**Hand-over note: robot vacuum cleaner with dock**

I spent the day with a household-goods chain that sells to flats with hard floors, rugs and pets. They want a robot vacuum cleaner with lidar that also wipes the floor, and a dock that charges it and empties its dust. Their buyers will not touch dust or pull hair out with a screwdriver.

What they asked for:

- 60,000 sets a year. Robot and dock together may cost us €120 to make.
- The robot passes under furniture with 105 mm clear and between chair legs 380 mm apart. It crosses door sills of 18 mm and cleans at 0.2 m/s or more.
- It runs 4 hours on a charge at the lowest setting. Its suction source must reach 8,000 Pa.
- It holds at least 0.3 l of dust and 0.25 l of water. Count on 0.45 kg of contents when both are full.
- Hair comes off the main brush without tools.
- The dock, closed, stays within 250 mm wide, 210 mm deep and 420 mm high, because it stands in hallways. It takes ten full loads from the robot before anyone has to attend to it.
- Robot and dock together weigh no more than 6.9 kg, as customers carry the box home.
- The dock runs on 230 V, with 900 W for emptying. The wall socket takes 4.8 mm pins, 19 mm apart; we may not rely on an earth contact.
- It must pass IEC 60335-2-2.

Expect fine dust, long hair, damp floors and knocks against furniture all day.

On our side: we are a moulder of small appliances. We have no metal-cutting shop, and the assembly line is people with screwdrivers. Anything that needs adjusting has to be tried on a bench before it goes into the body.

# The design

**Height is the tight dimension**

The robot has 105 mm of height, and the lidar must look out over the roof. The bought lidar with its guard is 33.5 mm tall. Stood on the deck, at 74 mm, it would reach 107.5 mm. I sink it into a well, so the roof stays at 78.5 mm and the turret ends at 95 mm. The body is round, so it can turn on the spot, and about 337 mm wide.

The load cases are a full robot of about 3.2 kg (estimated), a wheel stalled against a sill, and the dock's suction on its own lid.

**Roller against the box**

The dust and water box fills the tail and pulls out backwards. The roller lies between the wheels, directly ahead of it, so dirt crosses a gap of about 4 mm, closed by a rubber lip. A roller ahead of the wheels could be longer than 137 mm, but it would need a duct back to the box, where hair collects. I accept the short roller. A side brush sweeps 45 mm past the bumper and feeds it.

The battery lies across the front under the main board and balances the box. It stores 14.4 V × 5.1 Ah = 73 Wh, which allows 18 W over 4 hours. Navigation and lidar take 4 W of that.

**Emptying through the back wall**

A port in the belly would need a foot under the robot and a ramp, and the dock is already 188 mm deep. So the port is in the box's rear wall, 24 by 15 mm, and the robot stays on the floor. A silicone flap closes it, set in a niche 15 mm deep. The dock's soft cup lands round the niche if the robot stands within 7 mm of the middle. Two infrared lamps guide it there.

**The dock is a stack**

The bag's room is 118 by 190 mm and the motor's case is 112 mm across. Behind one another they need 230 mm of depth, and side by side 302 mm of width. Both break the limits, so the motor goes under the bag.

A relief valve opens at 14 kPa. The lid's opening is about 22,600 mm², so the lid can carry 320 N. Twelve ribs at 15 mm pitch stiffen it. Each takes 0.014 × 15 × 119² / 8 = 370 N mm, about 10 MPa at its edge.

The lid has no hinge and lifts right off. A hinged lid, opened to 100 degrees, would lean about 57 mm out behind the rear feet. The dock weighs about 3.5 kg, centred some 70 mm ahead of their edge, so a hand leaning on that lid would tip it at 3.5 × 9.8 × 70 / 57 = 42 N. The ribs reach 6 mm into the opening and keep the loose lid in place.

At 900 W plus the 36 W supply the dock draws 4.1 A, too much for a flat 2.5 A plug. It gets a 16 A contour plug.

**Wheels that push down, but not too hard**

Each wheel hangs on an arm that drops by 25 degrees. The spring has 3.5 N of initial tension and a rate of 0.4 N/mm. Stretched by 19 mm it pulls 11.1 N on a 40 mm lever, which gives 11.1 × 40 / 58 = 7.7 N at the tyre. That must stay below the 10 N or so that the empty robot puts on each wheel. A stronger spring would lift the body, and the roller with it. The roller has its own frame, pivoted 43 mm ahead of it, and can rise 6 mm.

The caster's fork has a ramp of 41 degrees. With about 7 N on the nose and some friction, climbing it takes 7 × tan 52° = 9 N. At an assumed friction of 0.8 the tyres grip with 2 × 10 × 0.8 = 16 N.

**Brushed motors and shared gears**

The €120 decides the drives. Bought metal gearmotors would be simple, but I use brushed motors with moulded spur gears. Both wheels and the side brush share the same motor pinion, first gear and second gear. Acetal and PA6 alternate at every mesh.

- **Wheels:** 53.7 to 1. The motor's 5 mN m gives 0.2 N m after losses. A full robot on carpet, with drag at a tenth of its weight, needs 0.055 N m a wheel. At a 0.65 N m stall the last mesh carries 34 N, about 28 MPa in the pinion's teeth. The output runs in bronze bushes.
- **Side brush:** 40 to 1, 0.044 N m at 160 rpm, or 0.56 N at the bristle tips. Bronze bushes again.
- **Roller:** 8.3 to 1, about 0.055 N m at 1,140 rpm, or 2.8 N at the blades. Its gear runs in two sealed ball bearings.

Lidar and blower are bought with their own motors and bearings. The battery, pump, dock motor, supply and bag are bought too.

**What 60,000 a year asks of the shapes**

Nearly every plastic piece is injection moulded, with walls mostly 2 mm thick in the robot and 3.2 mm in the dock's shells, and 0.6 degrees of draft on most faces. Slides form the grilles, the bumper's windows and the box's ports. The chassis is flame-retardant PC-ABS, as it holds battery and boards. The dock's base and shell are ABS V0, and its motor case PP V0. The box is smoked PC, so the docking receivers can look through its wall. Top cover, bumper and gear cases are plain ABS.

The roller's core is an extruded profile, sawn to length. Foam gaskets are cut from sheet, most rubber seals are pressed, and springs are coiled. The few other metal pieces are headed or stamped, so none needs machining.

**Bench first, then the body**

Each wheel module, with arm, spring, switch and hatch, is built and tried on the bench. Caster, brush drive, roller unit and wheel modules go into the open chassis, then blower, ducts and boards. The upper shell follows, with its leads plugged through two windows in the deck, then bumper, keys and top cover.

The battery goes in from below and is plugged in first. Roller and side brush follow, and all three can be changed with the shell on. The roller's guard pulls off by hand.

Leads run under the deck. Each wheel motor's lead lies in a loop over its can, which pays out as the arm drops. Plug series and pin count key the leads to their sockets, except that the two wheel plugs are alike. A swap has to be caught in the final drive test.

**Check against the brief**

- **Volume:** not shown. The processes suit 60,000 a year, but mould cycles and assembly hours must be worked out.
- **Cost, €120:** not costed. Shared gears, brushed motors and the extruded core serve it. A priced parts list must follow.
- **105 mm clear:** met, 95 mm.
- **380 mm gap:** met, 346 mm across with the side brush.
- **18 mm sill:** open. The nose climbs, but at the sill's edge a 35 mm wheel radius needs a friction of tan 61° = 1.8, against 0.8 assumed. If the tyre's lugs can't make that up in a test, they must be deeper, as the deck, 2 mm above the wheels, leaves no room for larger ones.
- **0.2 m/s:** to be tested. The wheels' 83 rpm gives 0.3 m/s, before slip on carpet.
- **4 hours:** to be tested against the 18 W. The roller's motor alone gives 8 W at its rated load, so the lowest setting needs a power budget first.
- **8,000 Pa:** met at the blower, rated 9,000 Pa. Losses up to the floor are to be tested.
- **Dust and water:** about 0.35 l and 0.295 l by estimate, to be measured.
- **0.45 kg of contents:** to be tested. It leaves only about 3 N on the caster, so hard starts may lift the nose. If they do, the controller must soften them.
- **Hair without tools:** met for the roller. The side brush has one screw, which these buyers won't undo to clear hair. It needs a snap-on hub.
- **No dust on hands:** open. The bag's card has no shutter yet and needs one. The chain must say whether buyers may clean the filter.
- **Dock size:** met, 220 by 188 by 380 mm closed.
- **Ten loads:** to be tested. In its room the 4 l bag can unfold to about 112 × 186 × 177 mm less its corners, or 3.5 l. That is 3.5 / 0.35 = 10 loads, with nothing to spare. If the bag fills less well, the dock may grow by 40 mm in height.
- **6.9 kg:** about 6.3 kg estimated, to be weighed.
- **230 V, 900 W and the socket:** met, with 4.8 mm pins 19 mm apart. Plug and cord have no earth, so the insulation round motor and supply is part of the next test.
- **IEC 60335-2-2:** to be tested.
- **Dust, hair, damp and knocks:** open. The wheels' bushes need a seal like the side brush's felt, and the bumper an endurance test.

One more weak spot remains. Docking has only 7 mm of sideways tolerance. If docking trials miss it, the cup needs a wider lip.

design.py (build123d, millimetres) builds the pieces and their assembly, and ends with product, the parts list, where each made piece names the folder of its shop programs. Its other words: bodies: what moves as one, the first standing still; joins: how the copies of a body hold; joints: a tree, each at 0 in the pose drawn; stops: copies that meet at the end of a range; couples: gears, screws, belts and cables; followers: pushed along until they touch; rolls: how it runs on the floor; springs: their two ends; cables: drawn only; order: each copy with the way it comes from, and how far; show: about six seconds of the product at work; along: threaded on before the wire is fixed; beside: lies by the product; bends: pressed aside as the other moves; limbs: a latch, tab or flap that bends as part of its piece; yearly: how many are made in a year; spec: the ratings, loads, sizes and flows of such a product; drives: what moves each axis; tools: tool points with their payload. Part 1 of 5:

FILE: design.py
"""Robot vacuum cleaner with lidar and a self-emptying dock. x is forward, y left, z up."""

import functools
import math

from build123d import *


# ---- Mouldings and screws
WALL = 2
RIB = 1.5
LIP = 1.2  # locates halves that are welded
DRAFT = 0.6  # degrees
SHUT_OFF = 3  # degrees, of edges along which a mould's halves shut on each other
FILLET, ROOT_FILLET = WALL / 2, WALL / 4  # inside corners between walls, and the roots of ribs and bosses
PLAY = 0.3
LEAD_IN = 0.3
BOSS_D, PILOT, CLEAR, HEAD_ROOM = 6.5, 2.3, 3.2, 6.5  # for 2.9 thread-forming screws
SMALL_BOSS_D, SMALL_PILOT, SMALL_CLEAR = 4.4, 1.75, 2.4  # for 2.2 thread-forming screws
BOARD_T = 1.6

# ---- Body
HEIGHT = 95
TOP = 78.5  # cover and rim
SKIRT_Z, SKIRT_R = 19, 166.5  # foot of the side wall
SHOULDER_Z, SHOULDER_R = 76.5, 164.5
RIM_OUT_R, RIM_IN_R, GROOVE_R = 162.3, 160.5, 157.5
DECK_Z = 72  # underside of the upper shell's deck
DECK_TOP = DECK_Z + WALL
COVER_R = 154
COVER_Z = TOP - WALL
SHELL_END_X = -14
BELLY_Z, BELLY_R, FLOOR_Z = 10.5, 129.5, 13
LEDGE_Z, LEDGE_R = 22, 141
CURB_Z = LEDGE_Z + WALL
INNER_AT, INNER_D, INNER_TOP = (-4, 0), 319, 66  # the wall behind the bumper
INNER_END_X = -16.8
TOWER_TOP, TOWER_D = 60, 11
TOWERS = [(-87, 115), (-28, 151), (80, 74.2), (128, 44)]  # shell screws, each side
HOOKS = [((141, 30), 0), ((100, 104), 90), ((-55, 134), 90)]  # cover snaps, each side, and the way they face
HOOK_W, HOOK_T, HOOK_Z, BARB = 8, 1.3, 68.5, 0.7
COVER_RIB_DS = (236, 280)
STOUT_D, STOUT_X, STOUT = 274, 104, 1  # deck and cover are thicker over their middle
FLOOR_RIBS = [(95, 28, 138, 28), (95, 49, 125, 49), (95, 69, 122, 69), (90, 69, 90, 110), (67, 103, 96, 103)]  # from x, y to x, y

# ---- Grilles and main switch
GRILLE_ANGLE, GRILLE_COLUMNS, GRILLE_STEP = 114.6, 18, 1.3  # degrees round the body
GRILLE_Z, GRILLE_ROWS, GRILLE_PITCH = 29, 6, 7.2
DIAMOND_BIG, DIAMOND_SMALL, DIAMOND_RATIO = 5.4, 3.4, 0.8
LEFT_GRILLE_Z = 45  # holes on the left start above the switch
ROCKER_AT, ROCKER_Z = (-76, 136), 33
ROCKER, ROCKER_RIM, ROCKER_DEPTH, ROCKER_TABS = (13.5, 8.5), (15, 10.5), 16.5, (0, 5)  # cut-out and sizes of a 15 x 10.5 rocker switch
SERVICE_X, SERVICE = -48, (22, 16)
FOAM_R, FOAM_W, FOAM_T = 153, 56, 4
SPEAKER_AT, SPEAKER_D, SPEAKER_T = (30, 36), 28, 5

# ---- Bumper
BUMPER_END_X, BUMPER_Z, BUMPER_TRAVEL = -4.5, 20, 4
LIP_R, LIP_Z, LIP_X = 169, (23.5, 29.5), 15
WINDOW_Z, WINDOW_H, FRONT_WINDOW_L, SIDE_WINDOW_X = 53, 20, 65, (34, 98)
SPRING_POST, SWITCH_POST, POST_W, POST_Z = (133, 61), (10, 149), 8, 24.2
BUMPER_YAW, POST_PLAY, BUMPER_FLOAT = 1.05, 0.4, (2, 2.6)  # it rocks about either front post; the rear posts have this room forward and sideways
STRIP_R, STRIP_T, STRIP_RELIEF = 156, 1.7, [(-5, 154.4), (39, 154.4), (63, 145.8), (68, 139)]  # the relief clears the wheel hatches as the bumper rocks
BUMPER_SPRING = dict(wire=0.4, outer=5, active_coils=10, free_length=26, fitted_length=20, ends="closed")
BUMPER_SPRING_Z = 71
CLIFF_R, CLIFF_ANGLES, CLIFF = 146, (15, 59), (8, 14, 16)
EYE_R, EYE_ANGLE, EYE_EAR_Z = 148, 57.5, 65  # infrared sensors behind the windows
EYE_SCREW_R = EYE_R - 7

# ---- Turret and keys
LIDAR_AT = (28, 0)
TURRET_D, TURRET_RING_D, TURRET_BORE, SLOT_TOP, TURRET_POST_ANGLE = 75, 76.4, 70.6, 87, 7
DISC_D, DISC_T = 68, 0.4
WELL_D, WELL_Z, LIDAR_SCREW_R, LIDAR_Z = 100, 67, 44, 61.5
TRIM_FRONT, TRIM_D, TRIM_DEPTH = (70.5, 0), 99, 0.3
REED_FRONT, REED_D, REED_PITCH = (46, 0), 88, 2.4
KEY_R, KEY_W, KEY_AT = (26, 37.5), 37, (101, 9)
KEY_BOARD_Z, KEY_BOARD, KEY_SCREW_Y, TACT_H = 67, (24, 60), 25, 1.5

# ---- Gearing: (module, pinion teeth, wheel teeth)
STAGE_1, STAGE_2, WHEEL_STAGE, BRUSH_STAGE = (0.5, 12, 42), (0.6, 12, 46), (0.8, 12, 48), (0.8, 12, 36)
ROLLER_STAGE_1, ROLLER_STAGE_2 = (0.8, 12, 46), (0.8, 12, 26)
SHIFT, BACKLASH = 0.3, 0.2  # in modules
FACE, LEVEL_1, LEVEL_2, CASE_H = 5, 2.5, 8, 14  # along the axles, from the motor's face
GEAR_PIN_D, GEAR_PIN_Z, PIN_BOSS_D, PIN_BOSS_TOP = 2, (1, 17), 4.2, 3.6
SHAFT_D, HEX_AF = 8, 6.4
BUSH_D, BUSH_L, BUSH_LIP = 11, 4, 1  # each bush is trapped between a lip and its gear
SMALL_MOTOR = dict(d=24.4, boss=6, shaft=2, reach=8, pitch=17, thread=2)  # cans of sizes 320 and 370
BIG_MOTOR = dict(d=27.7, boss=10, shaft=2.3, reach=12, pitch=16, thread=2.5)  # can of size 385
WHEEL_MOTOR_L, BRUSH_MOTOR_L, ROLLER_MOTOR_L = 31, 18.5, 37.8

# ---- Wheel modules
WHEEL_X, WHEEL_D, WHEEL_W, WHEEL_Y = -4, 70, 18, 99
HUB_D, TYRE_STRETCH, LUGS, LUG_DEPTH = 57, 1, 22, 2
PIVOT_X, ARM_Y, ARM_DROP = 54, 118, 25
AXLE = (WHEEL_X - PIVOT_X, WHEEL_D / 2 - CURB_Z)  # from the pivot
ARM_MOTOR, ARM_HORN, ARM_SCREWS = (-9, 21), (-6, 40), [(-30, -4), (-21, 29.5), (-83, 11)]
ARM_END_R, ARM_MOTOR_R, ARM_PIVOT_R, PIVOT_D, PIVOT_L, STOP_PEG_D, STOP_PEG_R = 23.5, 13.5, 5, 4, 65, 5, 28
ARM_TOP = WHEEL_D / 2 + ARM_END_R
HOUSING_X, HOUSING_Y, HOUSING_TOP = (-44, 20, 62.5), (77.5, 95.5, 141.5), 71.5
WHEEL_SLOT, PIN_Y = (-42, 60.5, 98, 136.5), 76.5
HOUSING_SCREWS, HATCH_SCREWS, CUP_D = [(-49.5, 133), (70.5, 113.5)], [(30, 146.8), (67.5, 82)], 9.7
HATCH = [(22.4, 80.1), (50, 80.1), (50, 74), (64.2, 74), (64.2, 136), (58, 143.6), (34, 150.5), (24, 150.5), (18, 145), (18, 141.8), (9, 141.8), (9, 110), (22.4, 110)]  # the plate that closes a wheel module
HATCH_Z = 20.2  # underside of the hatch's outer bar
HATCH_NOTCH = (9, 20, 140, 146)  # the bumper's rear post slot opens into the hatch's opening
SPRING_ANCHOR, ANCHOR_D, SPRING_WAY = (-34, 130), 4, 7  # the bar that the spring hooks on, and the slot over the spring
ARM_STOP_AT, DROP_PEG, DROP_PEG_D, DROP_SWITCH_Y, DROP_SWITCH_Z = (8, 121.5), (2, 42), 4, 110.5, 60.2
SPRING_SPAN = PIVOT_X + ARM_HORN[0] - SPRING_ANCHOR[0] + ANCHOR_D  # inside the hooks, which go round bar and horn
WHEEL_SPRING = dict(wire=0.8, outer=6, active_coils=72, free_length=67, fitted_length=SPRING_SPAN, ends="hooks", initial_tension=3.5)  # close wound
SWITCH, SWITCH_HINGE, SWITCH_PITCH, SWITCH_TAGS, SWITCH_FOOT = (12.8, 6.5, 5.8), (-5.4, 5.3), 6.5, 5.08, 1.5  # subminiature microswitch
LEVER_FREE, LEVER_PRESSED, SWITCH_PRESSED = 12.5, 3.5, 6.1

# ---- Caster
CASTER_X, CASTER_TRAIL, CASTER_D, CASTER_W = 120, 7, 25, 16
FORK_D, FORK_Z, FORK_TOP, CASTER_ROOF, CASTER_BOSS_TOP, STEM_D = 45, 9, 28.5, 35, 49, 4
SKID = [(-16, FORK_Z), (-11, 5), (4, 5), (24, 22.5)]  # x and z of the fork's underside, whose ramp lifts the nose over a 20 mm step

# ---- Side brush
BRUSH_AT, BRUSH_R, BRUSH_ANGLE = (92, -100), 78, 17
BRUSH_HUB_Z, BRUSH_ARM_R, TUFT_Z, TUFT_D = (9.5, 16.5), 27, 8.5, 2.6
BRUSH_CASE_Z, BRUSH_FLANGE = 29, 1.6  # underside of the gearbox
BRUSH_SCREWS = [(72.5, -91), (126.5, -78), (112.5, -39.5)]

# ---- Roller
ROLLER_X, ROLLER_R = -29, 19
FRAME_PIVOT_X, FRAME_Y, ARCH_R, FRAME_LIFT = 14, 77, 22.5, 8
FRAME_X, FRAME_SCREW_X, FRAME_SCREW_Z = (-60, 0), 25.5, 18
THROAT_X, THROAT_Y, THROAT_Z = -61, (-16, 28), (19, 38)
THROAT_RIM, THROAT_SEAL_T, SEAL_FOOT, SEAL_FLARE, SEAL_LIP = 5, 4.8, (2.5, 1.2), 3, 1.1
ROLLER_Y, CORE_D, CORE_BORE, STRIP_ROOT, BLADE_LEAN = (-68, 69), 22, 10, (5, 1.6), 3.5
CAP_W, CAP_Y = 14, (-76, -85)
DRIVE_BEARING, DRIVE_BOSS_D = (8, 12, 3.5), 16  # two MR128 ball bearings carry the roller's gear
CRUSH_W, CRUSH_H = 1.4, 0.15  # six ribs without draft grip each ring of these bearings
GUARD_Z, GUARD_HOOK_Y, GUARD_MOUTH = 4, 50, 31
BLADE_R, BRISTLE_R, SCRAPER_L = 19.5, 18.8, 144  # the blades wipe the floor

# ---- Battery, blower, duct, pump, boards
BATTERY_X, BATTERY_Y, BATTERY_ROOF = (56, 94), 68, 50.6
BATTERY_SCREWS, BATTERY_EAR_Z = [(50, 58), (100, 38)], 15.5
PLUG_BAY = (108.5, 50)  # its front and its inner side: the battery's lead folds up here, under its socket
BLOWER_AT, BLOWER_D, BLOWER_Z = (24.5, -46), 57, (14.5, 31, 45)
BLOWER_EAR_R, BLOWER_EAR_ANGLES, BLOWER_SEAT, BLOWER_INLET_D = 34.5, (-49, 55, 118), 30, 24
BLOWER_OUTLET = (1, 15, -90, -74)
DUCT_Z, DUCT_TOP, DUCT_LOW, DUCT_X, DUCT_Y, DUCT_GASKET_T = 47.5, 66.5, 61, -62, (-68, -24), 4.8
EXHAUST = [(18, -94), (18, -68), (-61.5, -68), (-61.5, -91), (-76, -91), (-76, -126), (-46, -126), (-46, -94)]
DUCT_SCREWS = [(-81, -100), (24.5, -11)]
PUMP_AT, PUMP_X, PUMP_SCREW, PUMP_SEAT, DRIP_X = (97, 21), (-78, -64, -46), (-69, 109.5), 16, -74.5
BOARD_Z = 57
BOARD_OUTLINE = [(66, -68), (96, -68), (96, -36), (136, -36), (136, 36), (118, 36), (118, 77), (102, 77), (102, 68), (66, 68)]
BOARD_SCREWS = [(71, 63), (131, 30)]
BATTERY_SOCKET = (104, 59)  # under the main board
SOCKETS = {"J2": (74, 52), "J3": (74, -52), "J4": (122, 22), "J5": (122, -22), "J6": (91, -43), "J7": (82, 40), "J8": (82, -42), "J9": (69, 46), "J10": (86, 56.5),
           "J11": (128, -5.5), "J12": (128, 5.5), "J13": (79.5, 60), "J14": (79.5, 50)}
DECK_WINDOWS = [(116, 135, -13, 13), (73, 93, 44, 68)]  # under the top cover: a finger plugs the upper shell's leads in here
SOCKET_SERIES = {"J4": "ZH", "J5": "ZH", "J6": "ZH", "J7": "PH", "J8": "XH", "J10": "PH"}
SOCKET_H, LANE_Z, LOW_LANE = {"XH": 7, "PH": 6, "ZH": 4.5, "PICO": 4.7}, 70.5, 68.8
NAV_AT, NAV, NAV_Z = (34, 37), (36, 72), 27

# ---- Dust and water box
BAY_X, BAY_Y = (-65, -94), (87, 129.5)  # its inner steps
BOX_R, BOX_Z, BOX_SEAMS, BOX_TOP = 165.6, 13.3, (50, 65), 71.4
RUNNER_Y, DRY_Y, PARTITION = 108, 72, [(-86, 32), (-104, 14)]  # water is left of the partition, dust right
TANK_X, TANK_Y = (-144, -73), 20.4  # over the frame's floor the tank reaches in to the filter's seat, between two dry ways for the leads
LEAD_SLIT, LEAD_ZS = 1.8, (53.6, 55, 56.5, 57.9)  # the box's leads lie one over another between tank and filter seat
BOX_STEP, BOX_GATE = 0.9, (-110, 53)  # the frame's step into the tub, and the pad for its sprue
GRIP_W, GRIP_R, GRIP_Z = 40, 166.8, 18.4  # the finger lip under the rear edge
INLET_Z, PORT_Y, PORT_Z = (26, 38), 12, (24.8, 40)
PORT_X, NICHE_Y, NICHE_Z = 15 - BOX_R, 14.2, (22.8, 47.3)  # the emptying flap swings in a niche, out of reach of the dock's seal
INLET_FLAP, INLET_ROOT, INLET_OPEN = (48, 21, 0.5), 5, 55
DOOR_T, DOOR_WEB, DOOR_WEB_Z, PORT_OPEN, STUD_D, STUDS = 3, 1, (40.8, 42.5), 75, 2.2, [(7, 44.7), (-7, 44.7)]  # the emptying flap
FILTER, FILTER_RIM, FILTER_Z = (-137, -75, -79, 17), 4, (53.2, 54.6, 62.6)  # heights: the land for its gasket, its underside, its top
LAND_W, FILTER_GASKET_T, BIN_RIM, TRAY_WALL, TRAY_Z, SPONGE_T = 2.4, 2, 4.6, 1.2, (48.6, 50.1), 5
CLIP_W, CLIP_Y, CLIP_T, CLIP_Z, CLIP_BARB, FINGER_L = 16, (22.5, 30.5), 1.2, 53.5, 0.8, 12  # the filter cover's clip
TONGUE_W, TONGUE_PITCH, TONGUE_L = 12, 32, 1.5
FILL_AT, FILL_D, FILL_TAB = (-116, 90), 18, (14, 9)
CONTACT_ANGLE, CONTACT_Z, CONTACT_OVAL, CONTACT, CONTACT_T, CONTACT_BEND = 20.5, 57.5, (26, 11), (15, 7, 7), 0.4, 0.8
LATCH_W, LATCH_Z, LATCH_TRAVEL, LATCH_HOOK_X, LATCH_SPRING_X = 24, 54.5, 2.5, (-150, -147), -154.5
GATE_GROOVE = (5, 0.4)  # in the latch's guide: the vestige of the latch's gate runs free in it
LATCH_SPRING = dict(wire=0.45, outer=5, active_coils=8, free_length=21, fitted_length=15.5, ends="closed")
PINS_Y, PINS, PINS_SCREW_X, PINS_PITCH = 52, (14, 7), -54.5, 2  # connector between box and body
RECEIVER_AT, RECEIVER = (-155.5, 22), (5, 8, 10)  # two docking receivers look back through the box's smoked wall
MOP_R, MOP_X, MOP_Y, MOP_PEG, MOP_MAGNET, MAGNET = 150, -68, 118, (-84, 60), (-84, 40), (6, 2)
MOP_SIGNAL, HALL_AT = (-75.5, -96), (-70.5, -96)  # a third magnet tells a Hall switch that the mop is on
MOP_FOOT, CLOTH_T, CHANNEL, MOP_FORKS = 3, 4, (3, 1.2, 3), [(-95, 48), (-102, 24), (-109, 12)]  # channel: width, wall, depth; forks: x, half span

# ---- Dock, about its own centre
DOCKED_X, DOCK_GAP = -242, 80
DOCK, DOCK_CORNER, DOCK_H, DOCK_WALL = (177, 215), 37, 380, 3.2
FOOT_H, SEAM_Z, UPPER_DRAFT = 2, 174, 0.8
SEAM_GROOVE, SEAM_NOTCH = 1, (112, 2.5)
DOCK_FLOOR = FOOT_H + DOCK_WALL
RIM_Z, RIM_SLOPE, COLLAR_TOP, LID_Z = 366, 2.2, 376.4, 377.2
FLUTE_PITCH, FLUTE_R, FLUTE_DEPTH = 6, 4.5, 0.65
PANEL_TOP, PANEL_X, HOLLOW_X, HOLLOW_R = 119, 39, 70, 300
PANEL_GAP = 0.7  # over the panel, which stands on its screw seats
LIGHT_Z, LIGHT_D, BUTTON_D = 187, 17, 14
MOUTH_Z, RISER_X, PIPE_D, PIPE_BEND = 35, -64, 32, 24
MOUTH_ROOT, MOUTH_LIP, MOUTH_WALL, MOUTH_REACH = (42, 28.6), (47.6, 31.2), 0.8, 7.4
BEACON_X, BEACON_Z, BEACON_W, LAMP_AT, LAMP_D = (30, 65), (51.3, 59), (14, 34), (2.5, 55.5), 3
PIPE_LEG = HOLLOW_X - RISER_X
LID_LIFT = 250  # clear of the bag, which is drawn out upward
WRAP_Z, WRAP_Y, WRAP_OUT = (19, 80), 45, 9
FOOT_AT, DOCK_TOWER_AT, DOCK_TOWER_TOP = (58, 52), (44, 82), 135
PANEL_SCREW, DOCK_SEAT_Z = (61, 33), 7.5
VAC_X, VAC_D, VAC_Z, CASE_D, CASE_Z, CASE_SCREW_R = 10, 100, (66, 132, 168), 112, (60, 164), 62
VENT_DUCT, VENT_DUCT_AT, VENT_DUCT_WALL, VENT_GAP, LEAD_Y = (31, 54), (34.5, 107), 2.2, 0.8, 41
VENT_FILTER, VENT_FILTER_T = (26.6, 49.6), 8
RELIEF_AT, RELIEF_D = (-64, 50), 16
BAG, BAG_Z, BAG_INLET_Z, HOLDER_Z, CARD = (-40, 78, 95), (191.5, 369), 296, 258, (2, 66, 70)  # holder and card
SPOUT, SPOUT_R, BAG_SEAT_DEPTH, CARD_PLAY = 24, 2, 2, 0.1  # the holder's square outlet, the seat round it, and the play at the foot of its rails
BAG_SEAL_W, BAG_SEAL_H, BAG_SEAL_T, BAG_SEAL_CREST = 8.5, 3.5, 1, 3  # width and crest count from the outlet's edge
BAG_SWITCH_X, BAG_SWITCH_AT, BAG_SWITCH_HOLE, CHAMBER_NOTCH = -44, (-CARD[1] / 2 - SWITCH_PRESSED, 303), (-55, -60), 102  # the card's edge holds the switch pressed
SUPPLY_AT, SUPPLY, DOCK_BOARD_AT, DOCK_BOARD, DOCK_BOSS_TOP = (-14, 46), (88, 44), (30, -45), (44, 40), 12
DOCK_SOCKETS = {"J1": (10, 11), "J2": (10, -11), "J3": (-12, -11), "J4": (-12, 15), "J5": (0, -16)}
DOCK_SOCKET_SERIES = {"J1": "PH", "J2": "PH", "J3": "ZH", "J4": "ZH", "J5": "ZH"}  # 20 V on 2 mm pitch, 5 V and signals on 1.5
CHAMBER_WALL, STAND_OFF, MOTOR_FILTER, LIGHT_HOLE = 3, 2, (80, 6), (80, -16)
DOCK_RIB, LID_RIB_Z, LID_RIB_PITCH, LID_RIBS, COLLAR_BEAM = 1.7, 370.5, 15, 12, (140, 14)
CORD_AT, VENT_Z, VENT_PITCH = (52, 19), (84, 130), 5.5
CORD_HOLE, CORD_PANEL = (11.1, 10), 2.3  # for an 11.1 x 10 strain relief bush
PLUG_D, PLUG_PINS = 36.5, (4.8, 19, 19)  # CEE 7/17 contour plug; its pins: diameter, length, pitch


# ---- Sketches and features that many pieces share
def polar(r, angle, about=(0, 0)):
    return about[0] + r * math.cos(math.radians(angle)), about[1] + r * math.sin(math.radians(angle))


def bearing(a, b):
    return math.degrees(math.atan2(b[1] - a[1], b[0] - a[0]))


def both(*points):
    """Each point, and its twin on the right side."""
    return [(x, side * y) for x, y in points for side in (1, -1)]


def corners(at, size, edge):
    return [(at[0] + i * (size[0] / 2 - edge), at[1] + j * (size[1] / 2 - edge)) for i in (-1, 1) for j in (-1, 1)]


def lean(height, draft=DRAFT):
    return height * math.tan(math.radians(draft))


def disc(d, at=(0, 0)):
    with BuildSketch() as sketch:
        with Locations(at):
            Circle(d / 2)
    return sketch.face()


def discs(d, points):
    return [disc(d, at) for at in points]


def poly(points, r=0):
    turn = sum(a[0] * b[1] - a[1] * b[0] for a, b in zip(points, [*points[1:], points[0]]))
    with BuildSketch() as sketch:
        Polygon(*(points if turn > 0 else points[::-1]), align=None)
        if r:
            fillet(sketch.vertices(), r)
    return sketch.face()


def blended(points):
    """A polygon of (x, y, radius of that corner)."""
    with BuildSketch() as sketch:
        add(poly([(x, y) for x, y, _ in points]))
        for x, y, r in points:
            if r:
                fillet(sketch.vertices().sort_by_distance((x, y))[0], r)
    return sketch.face()


def rect(x0, x1, y0, y1, r=0):
    return poly([(x0, y0), (x1, y0), (x1, y1), (x0, y1)], r)


def plate(length, width, at=(0, 0), r=0):
    return rect(at[0] - length / 2, at[0] + length / 2, at[1] - width / 2, at[1] + width / 2, r)


def belt(*wheels):
    """The outline of a belt round wheels (centre, radius), listed anticlockwise."""
    after = [*wheels[1:], wheels[0]]
    ways = [bearing(a, b) - math.degrees(math.acos((r - s) / math.dist(a, b))) for (a, r), (b, s) in zip(wheels, after)]
    with BuildSketch() as sketch:
        with BuildLine():
            for (a, r), (b, s), way, last in zip(wheels, after, ways, [ways[-1], *ways]):
                ThreePointArc(polar(r, last, a), polar(r, last + (way - last) % 360 / 2, a), polar(r, way, a))
                Line(polar(r, way, a), polar(s, way, b))
        make_face()
    return sketch.face()


def slot(a, b, width):
    return belt((a, width / 2), (b, width / 2))


def oval(length, width, at=(0, 0)):
    return slot((at[0] - (length - width) / 2, at[1]), (at[0] + (length - width) / 2, at[1]), width)


def hexagon(across, r=0):
    return poly([polar(across / math.sqrt(3), 60 * k) for k in range(6)], r)


def merged(*faces, less=(), within=None):
    with BuildSketch() as sketch:
        add(faces)
        if within:
            add(within, mode=Mode.INTERSECT)
        if less:
            add(less, mode=Mode.SUBTRACT)
    return sketch.face()


def inset(face, by):
    with BuildSketch() as sketch:
        add(face)
        offset(amount=-by, kind=Kind.INTERSECTION)
    return sketch.face()


def spun(face, *angles):
    return [Rot(Z=angle) * face for angle in angles]


def facing(angle):
    """An upright plane through the z axis that faces outward at this angle."""
    return Plane((0, 0, 0), x_dir=(*polar(1, angle + 90), 0), z_dir=(*polar(1, angle), 0))


def drafted(face, z0, z1, draft=DRAFT, on=Plane.XY):
    """The outline, at its size on z0, drawn to z1 and narrowing by the draft."""
    solid = Solid.extrude(Pos(Z=z0) * face, (0, 0, z1 - z0))
    if draft:
        sides = [f for f in solid.faces() if abs(f.normal_at().Z) < 0.01]
        solid = solid.draft(sides, Plane((0, 0, z0), z_dir=(0, 0, z1 - z0)), draft)
    return on.location * solid


def rounded(face, z0, z1, r=FILLET, draft=DRAFT):
    """A drafted outline whose edge at z1 is rounded."""
    solid = drafted(face, z0, z1, draft)
    return solid.fillet(r, solid.edges().filter_by_position(Axis.Z, z1 - 0.01, z1 + 0.01))


def smoothed(room, mouth):
    """A hollow with its corners rounded, up to its mouth at this height."""
    return room.fillet(FILLET, [e for e in room.edges() if abs(e.center().Z - mouth) > 0.01 and not e.is_interior])


def footed(face, floor, top, r=FILLET):
    """A wall or boss with a fillet at its root, and a slab under it that sinks into the floor."""
    wall = drafted(face, floor, top)
    slab = drafted(inset(face, -2 * r), floor, floor - r, 0)
    solid = (wall + slab).solid()
    return solid.fillet(r, new_edges(slab, combined=solid).filter_by_position(Axis.Z, floor - 0.01, floor + 0.01))


def pad(faces, z0, z1, draft=DRAFT, on=Plane.XY, mode=Mode.ADD):
    add([drafted(f, z0, z1, draft, on) for f in (faces if isinstance(faces, list) else [faces])], mode=mode)


def bosses(faces, floor, top, r=ROOT_FILLET):
    add([footed(face, floor, top, r) for face in faces])


def pocket(faces, z0, z1, draft=DRAFT, on=Plane.XY):
    pad(faces, z0, z1, draft, on, Mode.SUBTRACT)


def holes(d, points, z0, z1, on=Plane.XY):
    pocket(discs(d, points), z0, z1, 0, on)


def turned(profile, at=(0, 0), arc=360):
    """A profile of (radius, z) revolved about an upright axis."""
    return Pos(*at) * Solid.revolve(Plane.XZ * poly(profile), arc, Axis.Z)


def bore(d, at, mouth, end, draft=DRAFT):
    """The room of a hole with a lead-in at its mouth."""
    return turned([(0, mouth), (d / 2 + LEAD_IN, mouth), (d / 2, mouth + math.copysign(LEAD_IN, end - mouth)), (d / 2 - lean(abs(end - mouth), draft), end), (0, end)], at)


def pilots(d, points, mouth, end, on=Plane.XY):
    add([on.location * bore(d, at, mouth, end) for at in points], mode=Mode.SUBTRACT)


def bores(d, points, mouth, end):
    """Seats and bearings have no draft."""
    add([bore(d, at, mouth, end, 0) for at in points], mode=Mode.SUBTRACT)


def lofted(*sections):
    """A ruled solid through (outline, z)."""
    return Solid.make_loft([(Pos(Z=z) * face).outer_wire() for face, z in sections], ruled=True)


def tube(outer, bore, length):
    with BuildPart() as part:
        with BuildSketch():
            Circle(outer / 2)
            Circle(bore / 2, mode=Mode.SUBTRACT)
        extrude(amount=length)
    return part.part


def sheet(face, thickness):
    with BuildPart() as part:
        extrude(face, amount=thickness)
    return part.part


def mirrored(shape, about):
    with BuildPart() as part:
        add(shape)
        mirror(about=about, mode=Mode.REPLACE)
    return part.part


FRONT = Plane.YZ  # sketch in y and z, drawn along +x
SIDE = Plane.XZ  # sketch in x and z, drawn along -y


# ---- Body
def wall_r(z):
    return SKIRT_R + (SHOULDER_R - SKIRT_R) * (z - SKIRT_Z) / (SHOULDER_Z - SKIRT_Z)


def dish(up=0):
    """All that lies above the underside, or above a skin of this thickness on it."""
    slope, floor = 0.4 * up, FLOOR_Z if up else BELLY_Z
    inside, outside = (WALL, 0) if up else (0, WALL)  # each face has its hollow corner rounded
    section = blended([(0, floor, 0), (BELLY_R - slope, floor, inside), (LEDGE_R - slope, LEDGE_Z + up, outside), (300, LEDGE_Z + up, 0), (300, 150, 0), (0, 150, 0)])
    return Solid.revolve(Plane.XZ * section, 360, Axis.Z)


def belly(up=0, brush=BRUSH_AT):
    recess = blended([(0, up, 0), (40 + 0.4 * up, up, 0), (18 + 0.4 * up, LEDGE_Z + up, 0 if up else WALL), (0, LEDGE_Z + up, 0)])
    return dish(up) - Pos(*brush) * Solid.revolve(Plane.XZ * recess, 360, Axis.Z)


def hatch_plan(side=1, less=0):
    ears = [disc(CUP_D + 2 * (PLAY - less), (x, side * y)) for x, y in HATCH_SCREWS]
    outline = poly([(x, side * y) for x, y in HATCH])
    return merged(inset(outline, less) if less else outline, *ears)


def stout_plan(grow=0):
    return merged(disc(STOUT_D + 2 * grow), less=[rect(TRIM_FRONT[0] + grow, 200, grow - KEY_SCREW_Y - 5, KEY_SCREW_Y + 5 - grow)], within=rect(-200, STOUT_X + grow, -200, 200))


def inner_wall():
    return drafted(disc(INNER_D, INNER_AT), INNER_TOP, LEDGE_Z)


def before_wall():
    """All that lies ahead of the inner wall's ends."""
    return drafted(rect(INNER_END_X, 300, -300, 300), LEDGE_Z, INNER_TOP, SHUT_OFF)


def eye_notches():
    return [drafted(face, WINDOW_Z - WINDOW_H / 2, INNER_TOP, -SHUT_OFF) for face in spun(rect(150, 162, -11, 11), *EYE_PLACES)]


def housing_plan(side=1):
    (rear, step, front), (motor, inner, outer), r = HOUSING_X, HOUSING_Y, 2 * WALL
    outline = [(rear, inner, r), (step, inner, FILLET), (step, motor, r), (front, motor, r), (front, outer - 4, r), (front - 4, outer, r), (rear, outer, r)]
    return blended([(x, side * y, r) for x, y, r in outline])


def housing_body(side=1):
    return rounded(housing_plan(side), CURB_Z, HOUSING_TOP, FILLET + WALL)


def bumper_switch_at(side):
    post_back = SWITCH_POST[0] - POST_W / 2 + lean(DECK_TOP - CURB_Z - 6)
    return post_back - BUMPER_TRAVEL - SWITCH_PRESSED, side * SWITCH_POST[1]


BLOWER_EARS = [polar(BLOWER_EAR_R, a, BLOWER_AT) for a in BLOWER_EAR_ANGLES]
NAV_SCREWS = corners(NAV_AT, NAV, 3)
CLIFF_PLACES = [s * a for a in CLIFF_ANGLES for s in (1, -1)]
EYE_PLACES = (0, EYE_ANGLE, -EYE_ANGLE)
HOOK_PLACES = [Pos(x, s * y) * Rot(Z=s * way) for (x, y), way in HOOKS for s in (1, -1)]
LIDAR_SCREWS = [polar(LIDAR_SCREW_R, 45 + 90 * k, LIDAR_AT) for k in range(4)]
HANGING_SCREWS = [*(polar(EYE_SCREW_R, a) for a in EYE_PLACES), (PINS_SCREW_X, PINS_Y)]
POSTS = both(SPRING_POST, SWITCH_POST)
SWITCH_SEAT = CURB_Z + 3.5
SWITCH_SCREWS = both((bumper_switch_at(1)[0], SWITCH_POST[1] - SWITCH_PITCH / 2))


def post_ways(grow):
    """The springs seat the bumper's front posts at the ends of their slots; its rear posts float."""
    half = POST_W / 2 + grow
    return [rect(x - half - BUMPER_TRAVEL, x + half + ahead, y - half - aside, y + half + aside, 1)
            for post, (ahead, aside) in ((SPRING_POST, (0, POST_PLAY)), (SWITCH_POST, BUMPER_FLOAT)) for x, y in both(post)]


def battery_plan(grow=0):
    (x0, x1), (front, inner), y = BATTERY_X, PLUG_BAY, BATTERY_Y + grow
    return poly([(x0 - grow, -y), (x1 + grow, -y), (x1 + grow, inner - grow), (front + grow, inner - grow), (front + grow, y), (x0 - grow, y)], 2 + max(grow, 0) / 2)


def battery_room():
    return rounded(battery_plan(), BELLY_Z, BATTERY_ROOF)

def make_chassis():
    root = BELLY_Z + 1
    (bay_front, bay_step), (bay_side, bay_wing) = BAY_X, BAY_Y
    caster = (CASTER_X, 0)
    with BuildPart() as chassis:
        # Floor with its sloped belly; the two tails are the runners of the box.
        rear = merged(disc(2 * (wall_r(CURB_Z) - WALL - PLAY)), within=rect(bay_step, SHELL_END_X - 3, -170, 170))
        runners = [merged(disc(2 * (BOX_R - 4)), within=rect(-122, bay_step + 1, s * (RUNNER_Y + 2), s * (bay_wing - 5))) for s in (1, -1)]
        front = merged(disc(INNER_D - 2, INNER_AT), within=rect(SHELL_END_X - 6, 170, -170, 170))
        pad(merged(rear, front, *runners), BELLY_Z, CURB_Z, 0)
        add(belly(WALL), mode=Mode.SUBTRACT)
        wall = inner_wall().cut(rounded(disc(INNER_D - 2 * WALL, INNER_AT), INNER_TOP, CURB_Z), drafted(disc(INNER_D - 4 * WALL, INNER_AT), CURB_Z, LEDGE_Z, 0), *eye_notches())
        add(wall & before_wall())
        # Walls of the box's bay, open for the throat, the duct, the charge pins and the pump.
        t = 2.6
        for s, y in ((1, THROAT_Y[1] + 7), (-1, -DUCT_Y[0] + 4)):
            plan = [(bay_front, y, 0), (bay_front + t, y, 0), (bay_front + t, bay_side + t, RIB + t), (bay_step + t, bay_side + t, RIB), (bay_step + t, bay_wing - 1, 0),
                    (bay_step, bay_wing - 1, 0), (bay_step, bay_side, 0), (bay_front, bay_side, RIB)]
            add(footed(blended([(x, s * y, r) for x, y, r in plan]), FLOOR_Z, DECK_Z - PLAY) & drafted(rect(bay_step, 0, -170, 170), root, DECK_Z, 0))
        pocket(plate(8, PINS[0] + 1, (bay_front, PINS_Y)), DECK_Z, CONTACT_Z - PINS[1] / 2 - PLAY)
        pocket(plate(8, 10, (bay_step, PUMP_AT[0])), DECK_Z, PUMP_SEAT)
        # Curbs on which the wheel housings stand, battery pocket, caster well.
        for s in (1, -1):
            x0, x1, y0, y1 = WHEEL_SLOT
            plan = [(x0 - 2.6, y0 - 4, 0), (HOUSING_X[1], y0 - 4, RIB), (HOUSING_X[1], HOUSING_Y[0], 0), (HATCH[1][0] + 1, HOUSING_Y[0], 0), (HATCH[1][0] + 1, y0, 0),
                    (HATCH[0][0] + 1, y0, RIB), (HATCH[0][0] + 1, y1 + 3, 0), (x0 - 2.6, y1 + 3, 0)]
            add(footed(blended([(x, s * y, r) for x, y, r in plan]), FLOOR_Z, CURB_Z))
        add(footed(battery_plan(WALL), FLOOR_Z, BATTERY_ROOF + WALL))
        pad(disc(FORK_D + 2 + 2 * WALL, caster), root, CASTER_ROOF + WALL)
        pad(rect(BATTERY_X[1] + 1, CASTER_X - 15, -15, 15), root, CASTER_ROOF + WALL)
        add(footed(disc(9, caster), CASTER_ROOF + WALL, CASTER_BOSS_TOP))
        # Bosses and holders.
        add([footed(disc(TOWER_D + 0.5, at), CURB_Z if math.hypot(*at) > LEDGE_R + TOWER_D else FLOOR_Z, TOWER_TOP) for at in both(*TOWERS)])
        bosses(discs(13, both(*BATTERY_SCREWS)), FLOOR_Z, BATTERY_EAR_Z + WALL)
        pad(discs(HEAD_ROOM + 4, both(*HOUSING_SCREWS)), root, CURB_Z)
        low = [(both(*BATTERY_SCREWS), BATTERY_EAR_Z + 9.5), (BRUSH_SCREWS, BRUSH_CASE_Z), (BLOWER_EARS, BLOWER_SEAT), ([PUMP_SCREW], PUMP_SEAT + 5)]
        for points, top in low:
            bosses(discs(BOSS_D, points), FLOOR_Z, top)
        bosses(discs(SMALL_BOSS_D, NAV_SCREWS), FLOOR_Z, NAV_Z)
        bosses(discs(8, DUCT_SCREWS), FLOOR_Z, DUCT_Z)
        pad(discs(8, both(BOARD_SCREWS[1])), root, BOARD_Z)
        pad(discs(5.5, both(BOARD_SCREWS[0])), BATTERY_ROOF + 1, BOARD_Z)
        pad(spun(plate(CLIFF[0] + 3.4, CLIFF[1] + 3.4, (CLIFF_R, 0)), *CLIFF_PLACES), root, CURB_Z + 6)
        for s in (1, -1):
            channel = merged(rect(FOAM_R - 2, FOAM_R + FOAM_T + 2, s * (FOAM_W / 2 - 2), s * (FOAM_W / 2 + 2)), less=[plate(FOAM_T, FOAM_W, (FOAM_R + FOAM_T / 2, 0))])
            pad(spun(channel, -GRILLE_ANGLE), CURB_Z, WINDOW_Z)
        pad(rect(bay_step + 1, bay_step + 5, 1 - bay_wing, 6 - bay_wing), CURB_Z, WINDOW_Z)  # ties the foam's rear channel to the bay
        add(footed(disc(SPEAKER_D + 3, SPEAKER_AT), FLOOR_Z, FLOOR_Z + 3, ROOT_FILLET) - drafted(disc(SPEAKER_D + PLAY, SPEAKER_AT), FLOOR_Z, FLOOR_Z + 3, 0))
        bosses([slot((x0, s * y0), (x1, s * y1), RIB + 0.2) for x0, y0, x1, y1 in FLOOR_RIBS for s in (1, -1)], FLOOR_Z, CURB_Z - 1)
        for s in (1, -1):
            x, y = bumper_switch_at(s)
            pad(plate(4.4, SWITCH[0] - 1, (x, y)), root, SWITCH_SEAT)
            pad(disc(1.85, (x, y + s * SWITCH_PITCH / 2)), SWITCH_SEAT, SWITCH_SEAT + 3, 0)
        add(belly(), mode=Mode.INTERSECT)
        # Hollows from below.
        add(battery_room(), mode=Mode.SUBTRACT)
        add(rounded(disc(FORK_D + 2, caster), BELLY_Z, CASTER_ROOF), mode=Mode.SUBTRACT)
        pocket(discs(TOWER_D - 3, both(*TOWERS)), BELLY_Z, TOWER_TOP - WALL)
        pocket(discs(HEAD_ROOM + 0.3, both(*HOUSING_SCREWS)), BELLY_Z, LEDGE_Z)
        holes(MAGNET[0] + 0.15, both(MOP_MAGNET), BELLY_Z, BELLY_Z + MAGNET[1])
        pocket([slot((x, y), (sum(BATTERY_X) / 2, y), 9.4) for x, y in both(*BATTERY_SCREWS)], BELLY_Z, BATTERY_EAR_Z)
        pocket(discs(4.6, DUCT_SCREWS), BELLY_Z, DUCT_Z - 10.5)
        pocket(discs(4.6, both(BOARD_SCREWS[1])), BELLY_Z, BOARD_Z - 8)
        pocket(discs(3.4, BLOWER_EARS), BELLY_Z, BLOWER_SEAT - 9)
        pocket(discs(3.4, BRUSH_SCREWS[2:]), BELLY_Z, BRUSH_CASE_Z - 8.4)
        # Openings for wheels, roller, posts, sensors and the brush shaft; saddles for the roller frame.
        x0, x1, y0, y1 = WHEEL_SLOT
        pocket([rect(x0, x1, s * y0, s * y1, 2) for s in (1, -1)], CURB_Z, BELLY_Z - 1)
        pocket([merged(hatch_plan(s), rect(*HATCH_NOTCH[:2], *(s * y for y in HATCH_NOTCH[2:]))) for s in (1, -1)], BELLY_Z, CURB_Z + FILLET, -DRAFT)
        pocket(merged(rect(FRAME_X[0] - 2.3, FRAME_X[1] + 2, -FRAME_Y - 0.6, FRAME_Y + 0.6), rect(-47, FRAME_X[1] + 2, 4.1 - y0, y0 - 4.1)), FLOOR_Z + WALL, BELLY_Z - 1, 0)
        pocket(post_ways(0.5), CURB_Z + FILLET, BELLY_Z)
        pocket(spun(plate(CLIFF[0] + 0.2, CLIFF[1] + 0.2, (CLIFF_R, 0)), *CLIFF_PLACES), CURB_Z + 7, CURB_Z, 0)
        pocket(spun(plate(CLIFF[0] - 2, CLIFF[1] - 2, (CLIFF_R, 0)), *CLIFF_PLACES), CURB_Z, LEDGE_Z - 1, 0)
        holes(SHAFT_D + 2, [BRUSH_AT], LEDGE_Z - 1, CURB_Z + 1)
        for s in (1, -1):
            holes(PIVOT_D + 0.2, [(FRAME_PIVOT_X, CURB_Z)], s * (y0 - 5), s * (y0 + 1), SIDE)
        # Screw holes and cable ways.
        bores(STEM_D + 0.2, [caster], CASTER_BOSS_TOP, CASTER_ROOF)
        holes(CLEAR, both(*TOWERS), TOWER_TOP - WALL, TOWER_TOP)
        holes(CLEAR, both(*HOUSING_SCREWS), LEDGE_Z, CURB_Z)
        holes(1.5, SWITCH_SCREWS, SWITCH_SEAT, LEDGE_Z + 0.8)
        pilots(PILOT, both(*BATTERY_SCREWS), BATTERY_EAR_Z, BATTERY_EAR_Z + 8.3)
        for points, top, depth in [(BRUSH_SCREWS, BRUSH_CASE_Z, 6.4), (BLOWER_EARS, BLOWER_SEAT, 7), (DUCT_SCREWS, DUCT_Z, 8.5), ([PUMP_SCREW], PUMP_SEAT + 5, 8.5)]:
            pilots(PILOT, points, top, top - depth)
        pilots(SMALL_PILOT, both(*BOARD_SCREWS), BOARD_Z, BOARD_Z - 5.5)
        pilots(SMALL_PILOT, NAV_SCREWS, NAV_Z, NAV_Z - 9)
        holes(4.2, [*both(MOP_PEG), (DRIP_X, PUMP_AT[0])], BELLY_Z, FLOOR_Z)
        holes(2.5, [SPEAKER_AT, *(polar(7, 60 * k, SPEAKER_AT) for k in range(6))], BELLY_Z, FLOOR_Z)
        pocket(plate(7.4, 16.2, BATTERY_SOCKET), BATTERY_ROOF + WALL, BATTERY_ROOF, 0)
    return chassis.part


@functools.cache
def shell_body():
    """The upper shell before it is hollowed: side wall and rim behind the bumper, a low skirt inside it."""
    with BuildPart() as body:
        add(turned([(0, SKIRT_Z), (SKIRT_R, SKIRT_Z), (SHOULDER_R, SHOULDER_Z), (RIM_OUT_R, TOP), (RIM_IN_R, TOP), (GROOVE_R, DECK_TOP), (0, DECK_TOP)]))
        pad(rect(-180, SHELL_END_X + 0.3, -180, 180), SKIRT_Z, TOP + 1, mode=Mode.INTERSECT)
        ends = [e for e in body.edges() if e.center().X > SHELL_END_X - 1 and 40 < e.center().Z < 60]
        chamfer(ends, 1.8)
        pad(disc(INNER_D, INNER_AT), INNER_TOP, DECK_TOP)
    return body.part


def shell_room():
    inner = [(0, SKIRT_Z), (SKIRT_R - WALL, SKIRT_Z), (wall_r(75) - WALL, 75), (161.7, 76), (GROOVE_R + 1.3, DECK_Z), (0, DECK_Z)]
    return turned(inner) & drafted(rect(-180, SHELL_END_X - 2.3, -180, 180), SKIRT_Z, TOP)


def diamonds(lowest):
    """A grille's holes as seen from the side: staggered columns that shrink toward the front."""
    found = []
    for k in range(GRILLE_COLUMNS):
        x, y = polar(wall_r(WINDOW_Z), GRILLE_ANGLE + ((GRILLE_COLUMNS - 1) / 2 - k) * GRILLE_STEP)
        half = min(DIAMOND_BIG, DIAMOND_SMALL + 0.2 * (GRILLE_COLUMNS - 1 - k)) / 2
        w, h = half * y / math.hypot(x, y), half * DIAMOND_RATIO
        rows = [GRILLE_Z + GRILLE_PITCH * (row + (1 - k % 2) / 2) for row in range(GRILLE_ROWS - 1 + k % 2)]
        found += [poly([(x - w, z), (x, z - h), (x + w, z), (x, z + h)]) for z in rows if z > lowest]
    return found


def side_openings(side):
    """What a slide forms in the shell's left (1) or right (-1) wall."""
    grille = [drafted(f, -side * (math.sqrt(SKIRT_R**2 - f.center().X**2) - 7), -side * 190, 0, SIDE) for f in diamonds(LEFT_GRILLE_Z if side > 0 else 0)]
    x, y = ROCKER_AT
    switch = drafted(plate(*ROCKER, (x, ROCKER_Z)), 3 - y, -y, 0, SIDE) + drafted(plate(ROCKER_RIM[0] + 1, ROCKER_RIM[1] + 1.5, (x, ROCKER_Z), 1), -y, -190, 0, SIDE)
    return [*grille, switch, drafted(plate(*SERVICE, (SERVICE_X, ROCKER_Z), 2), -148, -190, 0, SIDE)] if side > 0 else grille


TROUGH_END, TROUGH_Z = SPRING_POST[0] - POST_W / 2 - BUMPER_TRAVEL - 0.5, BUMPER_SPRING_Z - 2.6


def spring_troughs():
    front = SPRING_POST[0] - POST_W / 2
    return [drafted(rect(front - BUMPER_SPRING["fitted_length"], front - 2, y - 2.8, y + 2.8), DECK_TOP, TROUGH_Z) for _, y in POSTS[:2]]


def under_skirt():
    """The room under the low skirt, where the chassis's inner wall stands."""
    return drafted(disc(INNER_D + 1, INNER_AT), INNER_TOP, SKIRT_Z, -SHUT_OFF) & drafted(rect(2 * SHELL_END_X, 200, -200, 200), SKIRT_Z, INNER_TOP, SHUT_OFF)


def make_upper_shell():
    with BuildPart() as shell:
        add(shell_body())
        add(shell_room(), mode=Mode.SUBTRACT)
        pocket(disc(INNER_D - 2 * WALL, INNER_AT), INNER_TOP, DECK_Z)
        add(under_skirt(), mode=Mode.SUBTRACT)
        # Mouth of the box's bay, and the catch for its latch.
        pocket([rect(-180, BAY_X[1] + 2, -BAY_Y[1] - 0.6, BAY_Y[1] + 0.6), rect(-180, -102.5, -140, 140)], SKIRT_Z, DECK_Z - PLAY)
        pocket(rect(LATCH_HOOK_X[0] - PLAY, LATCH_HOOK_X[1] + 1, -7, 7), DECK_Z, DECK_TOP, 0)
        pad(stout_plan(), DECK_TOP, DECK_TOP + STOUT)
        # Well for the lidar and its guard.
        pad(disc(WELL_D + 2 * WALL, LIDAR_AT), DECK_Z + 1, WELL_Z)
        pocket(disc(WELL_D + 0.1, LIDAR_AT), DECK_TOP + STOUT, WELL_Z + WALL)
        holes(66, [LIDAR_AT], WELL_Z, WELL_Z + WALL)
        holes(CLEAR, LIDAR_SCREWS, WELL_Z, WELL_Z + WALL)
        # Troughs for the bumper springs, and slots for its posts.
        half, length = POST_W / 2, BUMPER_SPRING["fitted_length"]
        pad([rect(x - half - length - WALL, TROUGH_END, y - 4.5, y + 4.5) for x, y in POSTS[:2]], DECK_Z + 1, BUMPER_SPRING_Z - 4.2)
        add(spring_troughs(), mode=Mode.SUBTRACT)
        pocket(post_ways(0), DECK_Z, DECK_TOP, 0)
        # Catches for the cover.
        pad([at * rect(0, 2.2, -HOOK_W / 2 - 1, HOOK_W / 2 + 1) for at in HOOK_PLACES], DECK_Z + 1, HOOK_Z)
        pocket([at * rect(-HOOK_T - 1.5, 0, -HOOK_W / 2 - PLAY, HOOK_W / 2 + PLAY) for at in HOOK_PLACES], DECK_Z, DECK_TOP, 0)
        # Bosses for the chassis, the sensors, the charge pins and the key board.
        eyes, keys = HANGING_SCREWS, both((KEY_AT[0], KEY_SCREW_Y))
        pad(discs(BOSS_D, both(*TOWERS)), DECK_Z + 1, TOWER_TOP)
        pad(discs(SMALL_BOSS_D + 0.4, eyes), DECK_Z + 1, EYE_EAR_Z + RIB)
        pad(discs(SMALL_BOSS_D + 0.4, keys), DECK_Z + 1, KEY_BOARD_Z + BOARD_T)
        pad(discs(SMALL_BOSS_D, keys), DECK_TOP, COVER_Z - 0.5)
        pilots(PILOT, both(*TOWERS), TOWER_TOP, DECK_Z)
        pilots(SMALL_PILOT, eyes, EYE_EAR_Z + RIB, DECK_Z + 0.5)
        pilots(SMALL_PILOT, keys, KEY_BOARD_Z + BOARD_T, DECK_TOP + 0.6)
        holes(7, both(KEY_AT), DECK_Z, DECK_TOP)
        pocket([rect(*window, 3) for window in DECK_WINDOWS], DECK_Z, DECK_TOP + STOUT, 0)
        # Main switch, service cap and grilles.
        x, y = ROCKER_AT
        pad(plate(ROCKER[0] + 6, 2.4, (x, y - 0.8)), DECK_Z + 1, CURB_Z + 1)
        add([*side_openings(1), *side_openings(-1)], mode=Mode.SUBTRACT)
    return shell.part


def wall_band(outer, inner):
    """A layer of the side wall, between two depths under its skin."""
    return turned([(SKIRT_R - inner, SKIRT_Z), (SKIRT_R - outer, SKIRT_Z), (SHOULDER_R - outer, SHOULDER_Z), (SHOULDER_R - inner, SHOULDER_Z)])


def wall_core(depth):
    """All that lies deeper than this under the side wall's skin."""
    return turned([(0, -20), (wall_r(-20) - depth, -20), (wall_r(120) - depth, 120), (0, 120)])


def make_service_cap():
    """A soft plug whose bead springs out behind the wall."""
    with BuildPart() as cap:
        for grow, depths in ((-0.8, (0, 0.8)), (0.2, (0.8, WALL)), (1.2, (WALL, WALL + 1.2))):
            add(drafted(plate(SERVICE[0] + grow, SERVICE[1] + grow, (SERVICE_X, ROCKER_Z), 2 + grow / 2), -130, -170, 0, SIDE) & wall_band(*depths))
    return cap.part


def key_outline(gap=0):
    ring = merged(disc(2 * (KEY_R[1] + gap), TRIM_FRONT), less=[disc(2 * (KEY_R[0] - gap), TRIM_FRONT)])
    return merged(ring, within=rect(TRIM_FRONT[0], 150, -KEY_W / 2 - gap, KEY_W / 2 + gap))


def hook():
    """A snap hook of the cover, with its barb toward +x."""
    tip, catch = HOOK_Z - 2.3, HOOK_Z - 0.05
    section = poly([(-HOOK_T - 0.1, COVER_Z), (0.1 - HOOK_T, tip), (-0.2, tip), (BARB, HOOK_Z - 0.6), (BARB, catch), (-0.05, catch), (-0.05, COVER_Z)])
    return drafted(section, -HOOK_W, HOOK_W, 0, SIDE) & drafted(plate(10, HOOK_W), COVER_Z, tip)


def make_top_cover():
    with BuildPart() as cover:
        add(turned([(0, COVER_Z), (COVER_R, COVER_Z), (COVER_R, TOP - 0.7), (COVER_R - 0.7, TOP), (0, TOP)]))
        pad(merged(disc(COVER_RIB_DS[0] + 2.4), less=[disc(COVER_RIB_DS[0])]), COVER_Z, DECK_TOP)
        pad(merged(disc(COVER_RIB_DS[1] + 2.4), less=[disc(COVER_RIB_DS[1])], within=rect(-150, -70, -150, 150)), COVER_Z, DECK_TOP)
        pad(stout_plan(), COVER_Z, COVER_Z - STOUT, 0)
        pocket(stout_plan(PLAY), DECK_TOP, DECK_TOP + STOUT, 0)
        pad([rect(x - 24, x - 12, y - 0.6, y + 0.6) for x, y in POSTS[:2]], COVER_Z, BUMPER_SPRING_Z + 2.8)
        with Locations(*HOOK_PLACES):
            add(hook())
        # The sunk oval round turret and keys, with its fine reeding.
        pocket(slot(LIDAR_AT, TRIM_FRONT, TRIM_D), TOP, TOP - TRIM_DEPTH, 0)
        field, count = slot(LIDAR_AT, REED_FRONT, REED_D), int(REED_D / REED_PITCH / 2)
        pad([merged(plate(200, REED_PITCH / 2, (LIDAR_AT[0], (k + 0.5) * REED_PITCH)), within=field) for k in range(-count, count)], TOP - TRIM_DEPTH, TOP, 0)
        holes(TURRET_RING_D + 2 * PLAY, [LIDAR_AT], DECK_TOP, TOP)
        pocket(key_outline(PLAY), COVER_Z, TOP, 0)
    return cover.part


def make_key_pad():
    with BuildPart() as keys:
        pad(key_outline(3), COVER_Z, DECK_TOP, 0)
        pocket(key_outline(1.5), DECK_TOP, COVER_Z - 0.7, 0)
        pad(key_outline(), COVER_Z, TOP, 0)
        pocket(plate(100, 1, TRIM_FRONT), TOP, TOP - 0.5, 0)
        pad(discs(3.5, both(KEY_AT)), COVER_Z, KEY_BOARD_Z + BOARD_T + TACT_H + 0.2)
    return keys.part


def turret_slots():
    """The three openings through which the lidar looks."""
    inner, reach = TURRET_BORE / 2 - 1.5, 110
    rise = lean(reach - inner, 1.5)
    fan = turned([(inner, TOP + 0.1), (reach, TOP + 0.1 - rise), (reach, SLOT_TOP + rise), (inner, SLOT_TOP)], arc=120 - TURRET_POST_ANGLE)
    return [Rot(Z=120 * k + TURRET_POST_ANGLE / 2) * fan for k in range(3)]


def make_turret_guard():
    foot, r, ring, bore = WELL_Z + WALL, TURRET_D / 2, TURRET_RING_D / 2, TURRET_BORE / 2
    with BuildPart() as guard:
        with BuildSketch(Plane.XZ) as section:
            Polygon((bore + 0.4, foot), (WELL_D / 2 - 0.5, foot), (WELL_D / 2 - 0.5, foot + WALL), (ring, foot + WALL), (ring - 0.1, TOP - 0.3), (r + 0.1, TOP - 0.3), (r - 0.1, HEIGHT - 1.2),
                    (r - 1.3, HEIGHT), (DISC_D / 2 + 0.1, HEIGHT), (DISC_D / 2 + 0.1, HEIGHT - DISC_T), (0, HEIGHT - DISC_T), (0, HEIGHT - 2.4), (bore, HEIGHT - 2.4), align=None)
            fillet([section.vertices().sort_by_distance(corner)[0] for corner in ((ring, foot + WALL), (bore, HEIGHT - 2.4))], FILLET)
        revolve(axis=Axis.Z)
        add(turret_slots(), mode=Mode.SUBTRACT)
        pad(spun(rect(bore - 3, bore + 1, -1.1, 1.1), 0, 120, 240), HEIGHT - 2.4, foot)  # a rib behind each post
        holes(CLEAR, [(x - LIDAR_AT[0], y) for x, y in LIDAR_SCREWS], foot, foot + WALL)
    return guard.part


def make_turret_disc():
    return sheet(disc(DISC_D), DISC_T)


def bumper_ends():
    return drafted(rect(BUMPER_END_X - 0.3, 190, -190, 190), BUMPER_Z, TOP + 1)


def bumper_relief():
    """Tapers the inner edge of the bumper's two ends"""
    y = wall_r(BUMPER_Z) - WALL / 2
    half = [(-LIP_X, y), (0, y), (LIP_X, y - 1.5 * WALL)]
    return drafted(poly([*half, *((x, -y) for x, y in half[::-1])]), BUMPER_Z, DECK_TOP + PLAY, SHUT_OFF)


def bumper_skin():
    return [(wall_r(BUMPER_Z), BUMPER_Z), (SHOULDER_R, SHOULDER_Z), (RIM_OUT_R, TOP), (RIM_IN_R, TOP), (GROOVE_R + 0.2, DECK_TOP + PLAY)]


def window_prism(angle, grow=0):
    """A bumper window's outline drawn straight through the wall: ahead, or to a side."""
    x0, x1 = SIDE_WINDOW_X
    length, middle = (x1 - x0, -(x0 + x1) / 2 * angle / 90) if angle else (FRONT_WINDOW_L, 0)
    return drafted(oval(length + 2 * grow, WINDOW_H + 2 * grow, (middle, WINDOW_Z)), 100, 200, 0, facing(angle))


def make_bumper():
    low, high = LIP_Z
    flange = DECK_TOP + PLAY
    with BuildPart() as bumper:
        add(turned([*bumper_skin(), (159.8, flange), (161.4, 76.4), (wall_r(75.2) - WALL, 75.2), (wall_r(BUMPER_Z) - WALL, BUMPER_Z)]))
        add(bumper_ends(), mode=Mode.INTERSECT)
        add(bumper_relief(), mode=Mode.SUBTRACT)
        lip = turned([(wall_r(low) - 1, low - 2), (wall_r(low), low - 2), (LIP_R, low), (LIP_R - 0.2, high), (wall_r(high) - 1, high + 1.5)])
        add(lip & drafted(rect(LIP_X, 190, -190, 190), BUMPER_Z, TOP))
        # Four hollow posts hang from tabs under the cover; they guide the bumper and carry its strip.
        for x, y in POSTS:
            tab = merged(slot((x, y), polar(170, bearing((0, 0), (x, y))), 13), within=disc(2 * (GROOVE_R + 1.8)))
            pad(tab, flange, COVER_Z - 0.4, 0)
        pad([plate(POST_W, POST_W, at, 1) for at in POSTS], flange, POST_Z)
        pocket(discs(5, POSTS), COVER_Z, POST_Z + 10.5)
        pilots(PILOT, POSTS, POST_Z, POST_Z + 8.7)
        add([window_prism(angle) & wall_band(-1, WALL + 1) for angle in (0, 90, -90)], mode=Mode.SUBTRACT)
    return bumper.part


def make_bumper_strip():
    with BuildPart() as strip:
        ring = merged(disc(2 * (wall_r(BUMPER_Z + STRIP_T) - WALL - 0.2)), less=[disc(2 * STRIP_R), poly([*STRIP_RELIEF, *((x, -y) for x, y in STRIP_RELIEF[::-1])])], within=rect(0, 170, -170, 170))
        ears = [merged(slot(at, polar(170, bearing((0, 0), at)), 9), within=disc(2 * STRIP_R + 4)) for at in POSTS]
        extrude(Pos(Z=BUMPER_Z) * merged(ring, *ears), amount=STRIP_T)
        # Cups sink the screws' heads.
        pad(discs(8.6, POSTS), BUMPER_Z + STRIP_T, POST_Z, 0)
        holes(6, POSTS, BUMPER_Z, POST_Z - STRIP_T)
        holes(CLEAR, POSTS, BUMPER_Z, POST_Z)
    return strip.part


def window(angle):
    with BuildPart() as pane:
        add(window_prism(angle, -0.15) & wall_band(0.2, WALL))
        add(window_prism(angle, 2) & wall_band(WALL, WALL + 1.2))
    return pane.part


def make_front_window():
    return window(0)


def make_right_window():
    return window(-90)


def make_left_window():
    return mirrored(make_right_window(), Plane.XZ)


def make_battery_cover():
    screws = both(*BATTERY_SCREWS)
    with BuildPart() as cover:
        pad(battery_plan(-PLAY), BELLY_Z, FLOOR_Z)
        pad([slot((x, y), (sum(BATTERY_X) / 2, y), 8.8) for x, y in screws], BELLY_Z, FLOOR_Z)
        pad(discs(8.7, screws), FLOOR_Z, BATTERY_EAR_Z)
        holes(6, screws, BELLY_Z, BATTERY_EAR_Z - WALL)
        holes(CLEAR, screws, BELLY_Z, BATTERY_EAR_Z)
    return cover.part


def hatch_prism(side=1):
    _, front, inner, outer = WHEEL_SLOT
    return drafted(merged(hatch_plan(side, PLAY), less=[rect(0, front, side * inner, side * outer)]), CURB_Z, BELLY_Z)


def make_left_hatch():
    """It holds the wheel arm's pivot pin up in the housing, and stops the dropped arm."""
    _, front, inner, _ = WHEEL_SLOT
    with BuildPart() as hatch:
        add(hatch_prism() & (belly(0, (BRUSH_AT[0], -BRUSH_AT[1])) + drafted(rect(0, 70, 100, INNER_D / 2), HATCH_Z, CURB_Z, 0)))
        pocket(rect(0, front, HATCH[0][1] - 0.5, inner + 1), CURB_Z, FLOOR_Z)
        pocket(rect(HATCH[2][0] + 2, front + 1, HATCH[2][1] + 2, HATCH[0][1] - 2.2), BELLY_Z, HATCH_Z - 0.5)
        holes(PIVOT_D + 0.2, [(PIVOT_X, CURB_Z)], PLAY - PIN_Y, -PIN_Y - PIVOT_L - PLAY, SIDE)
        pocket(discs(HEAD_ROOM, HATCH_SCREWS), BELLY_Z, LEDGE_Z)
        holes(CLEAR, HATCH_SCREWS, LEDGE_Z, CURB_Z)
    return hatch.part


def make_right_hatch():
    return mirrored(make_left_hatch(), Plane.XZ)


def make_grille_foam():
    return sheet(plate(FOAM_W, DECK_Z - CURB_Z, r=1), FOAM_T)


# ---- Gears
def centres(stage):
    return stage[0] * (stage[1] + stage[2]) / 2
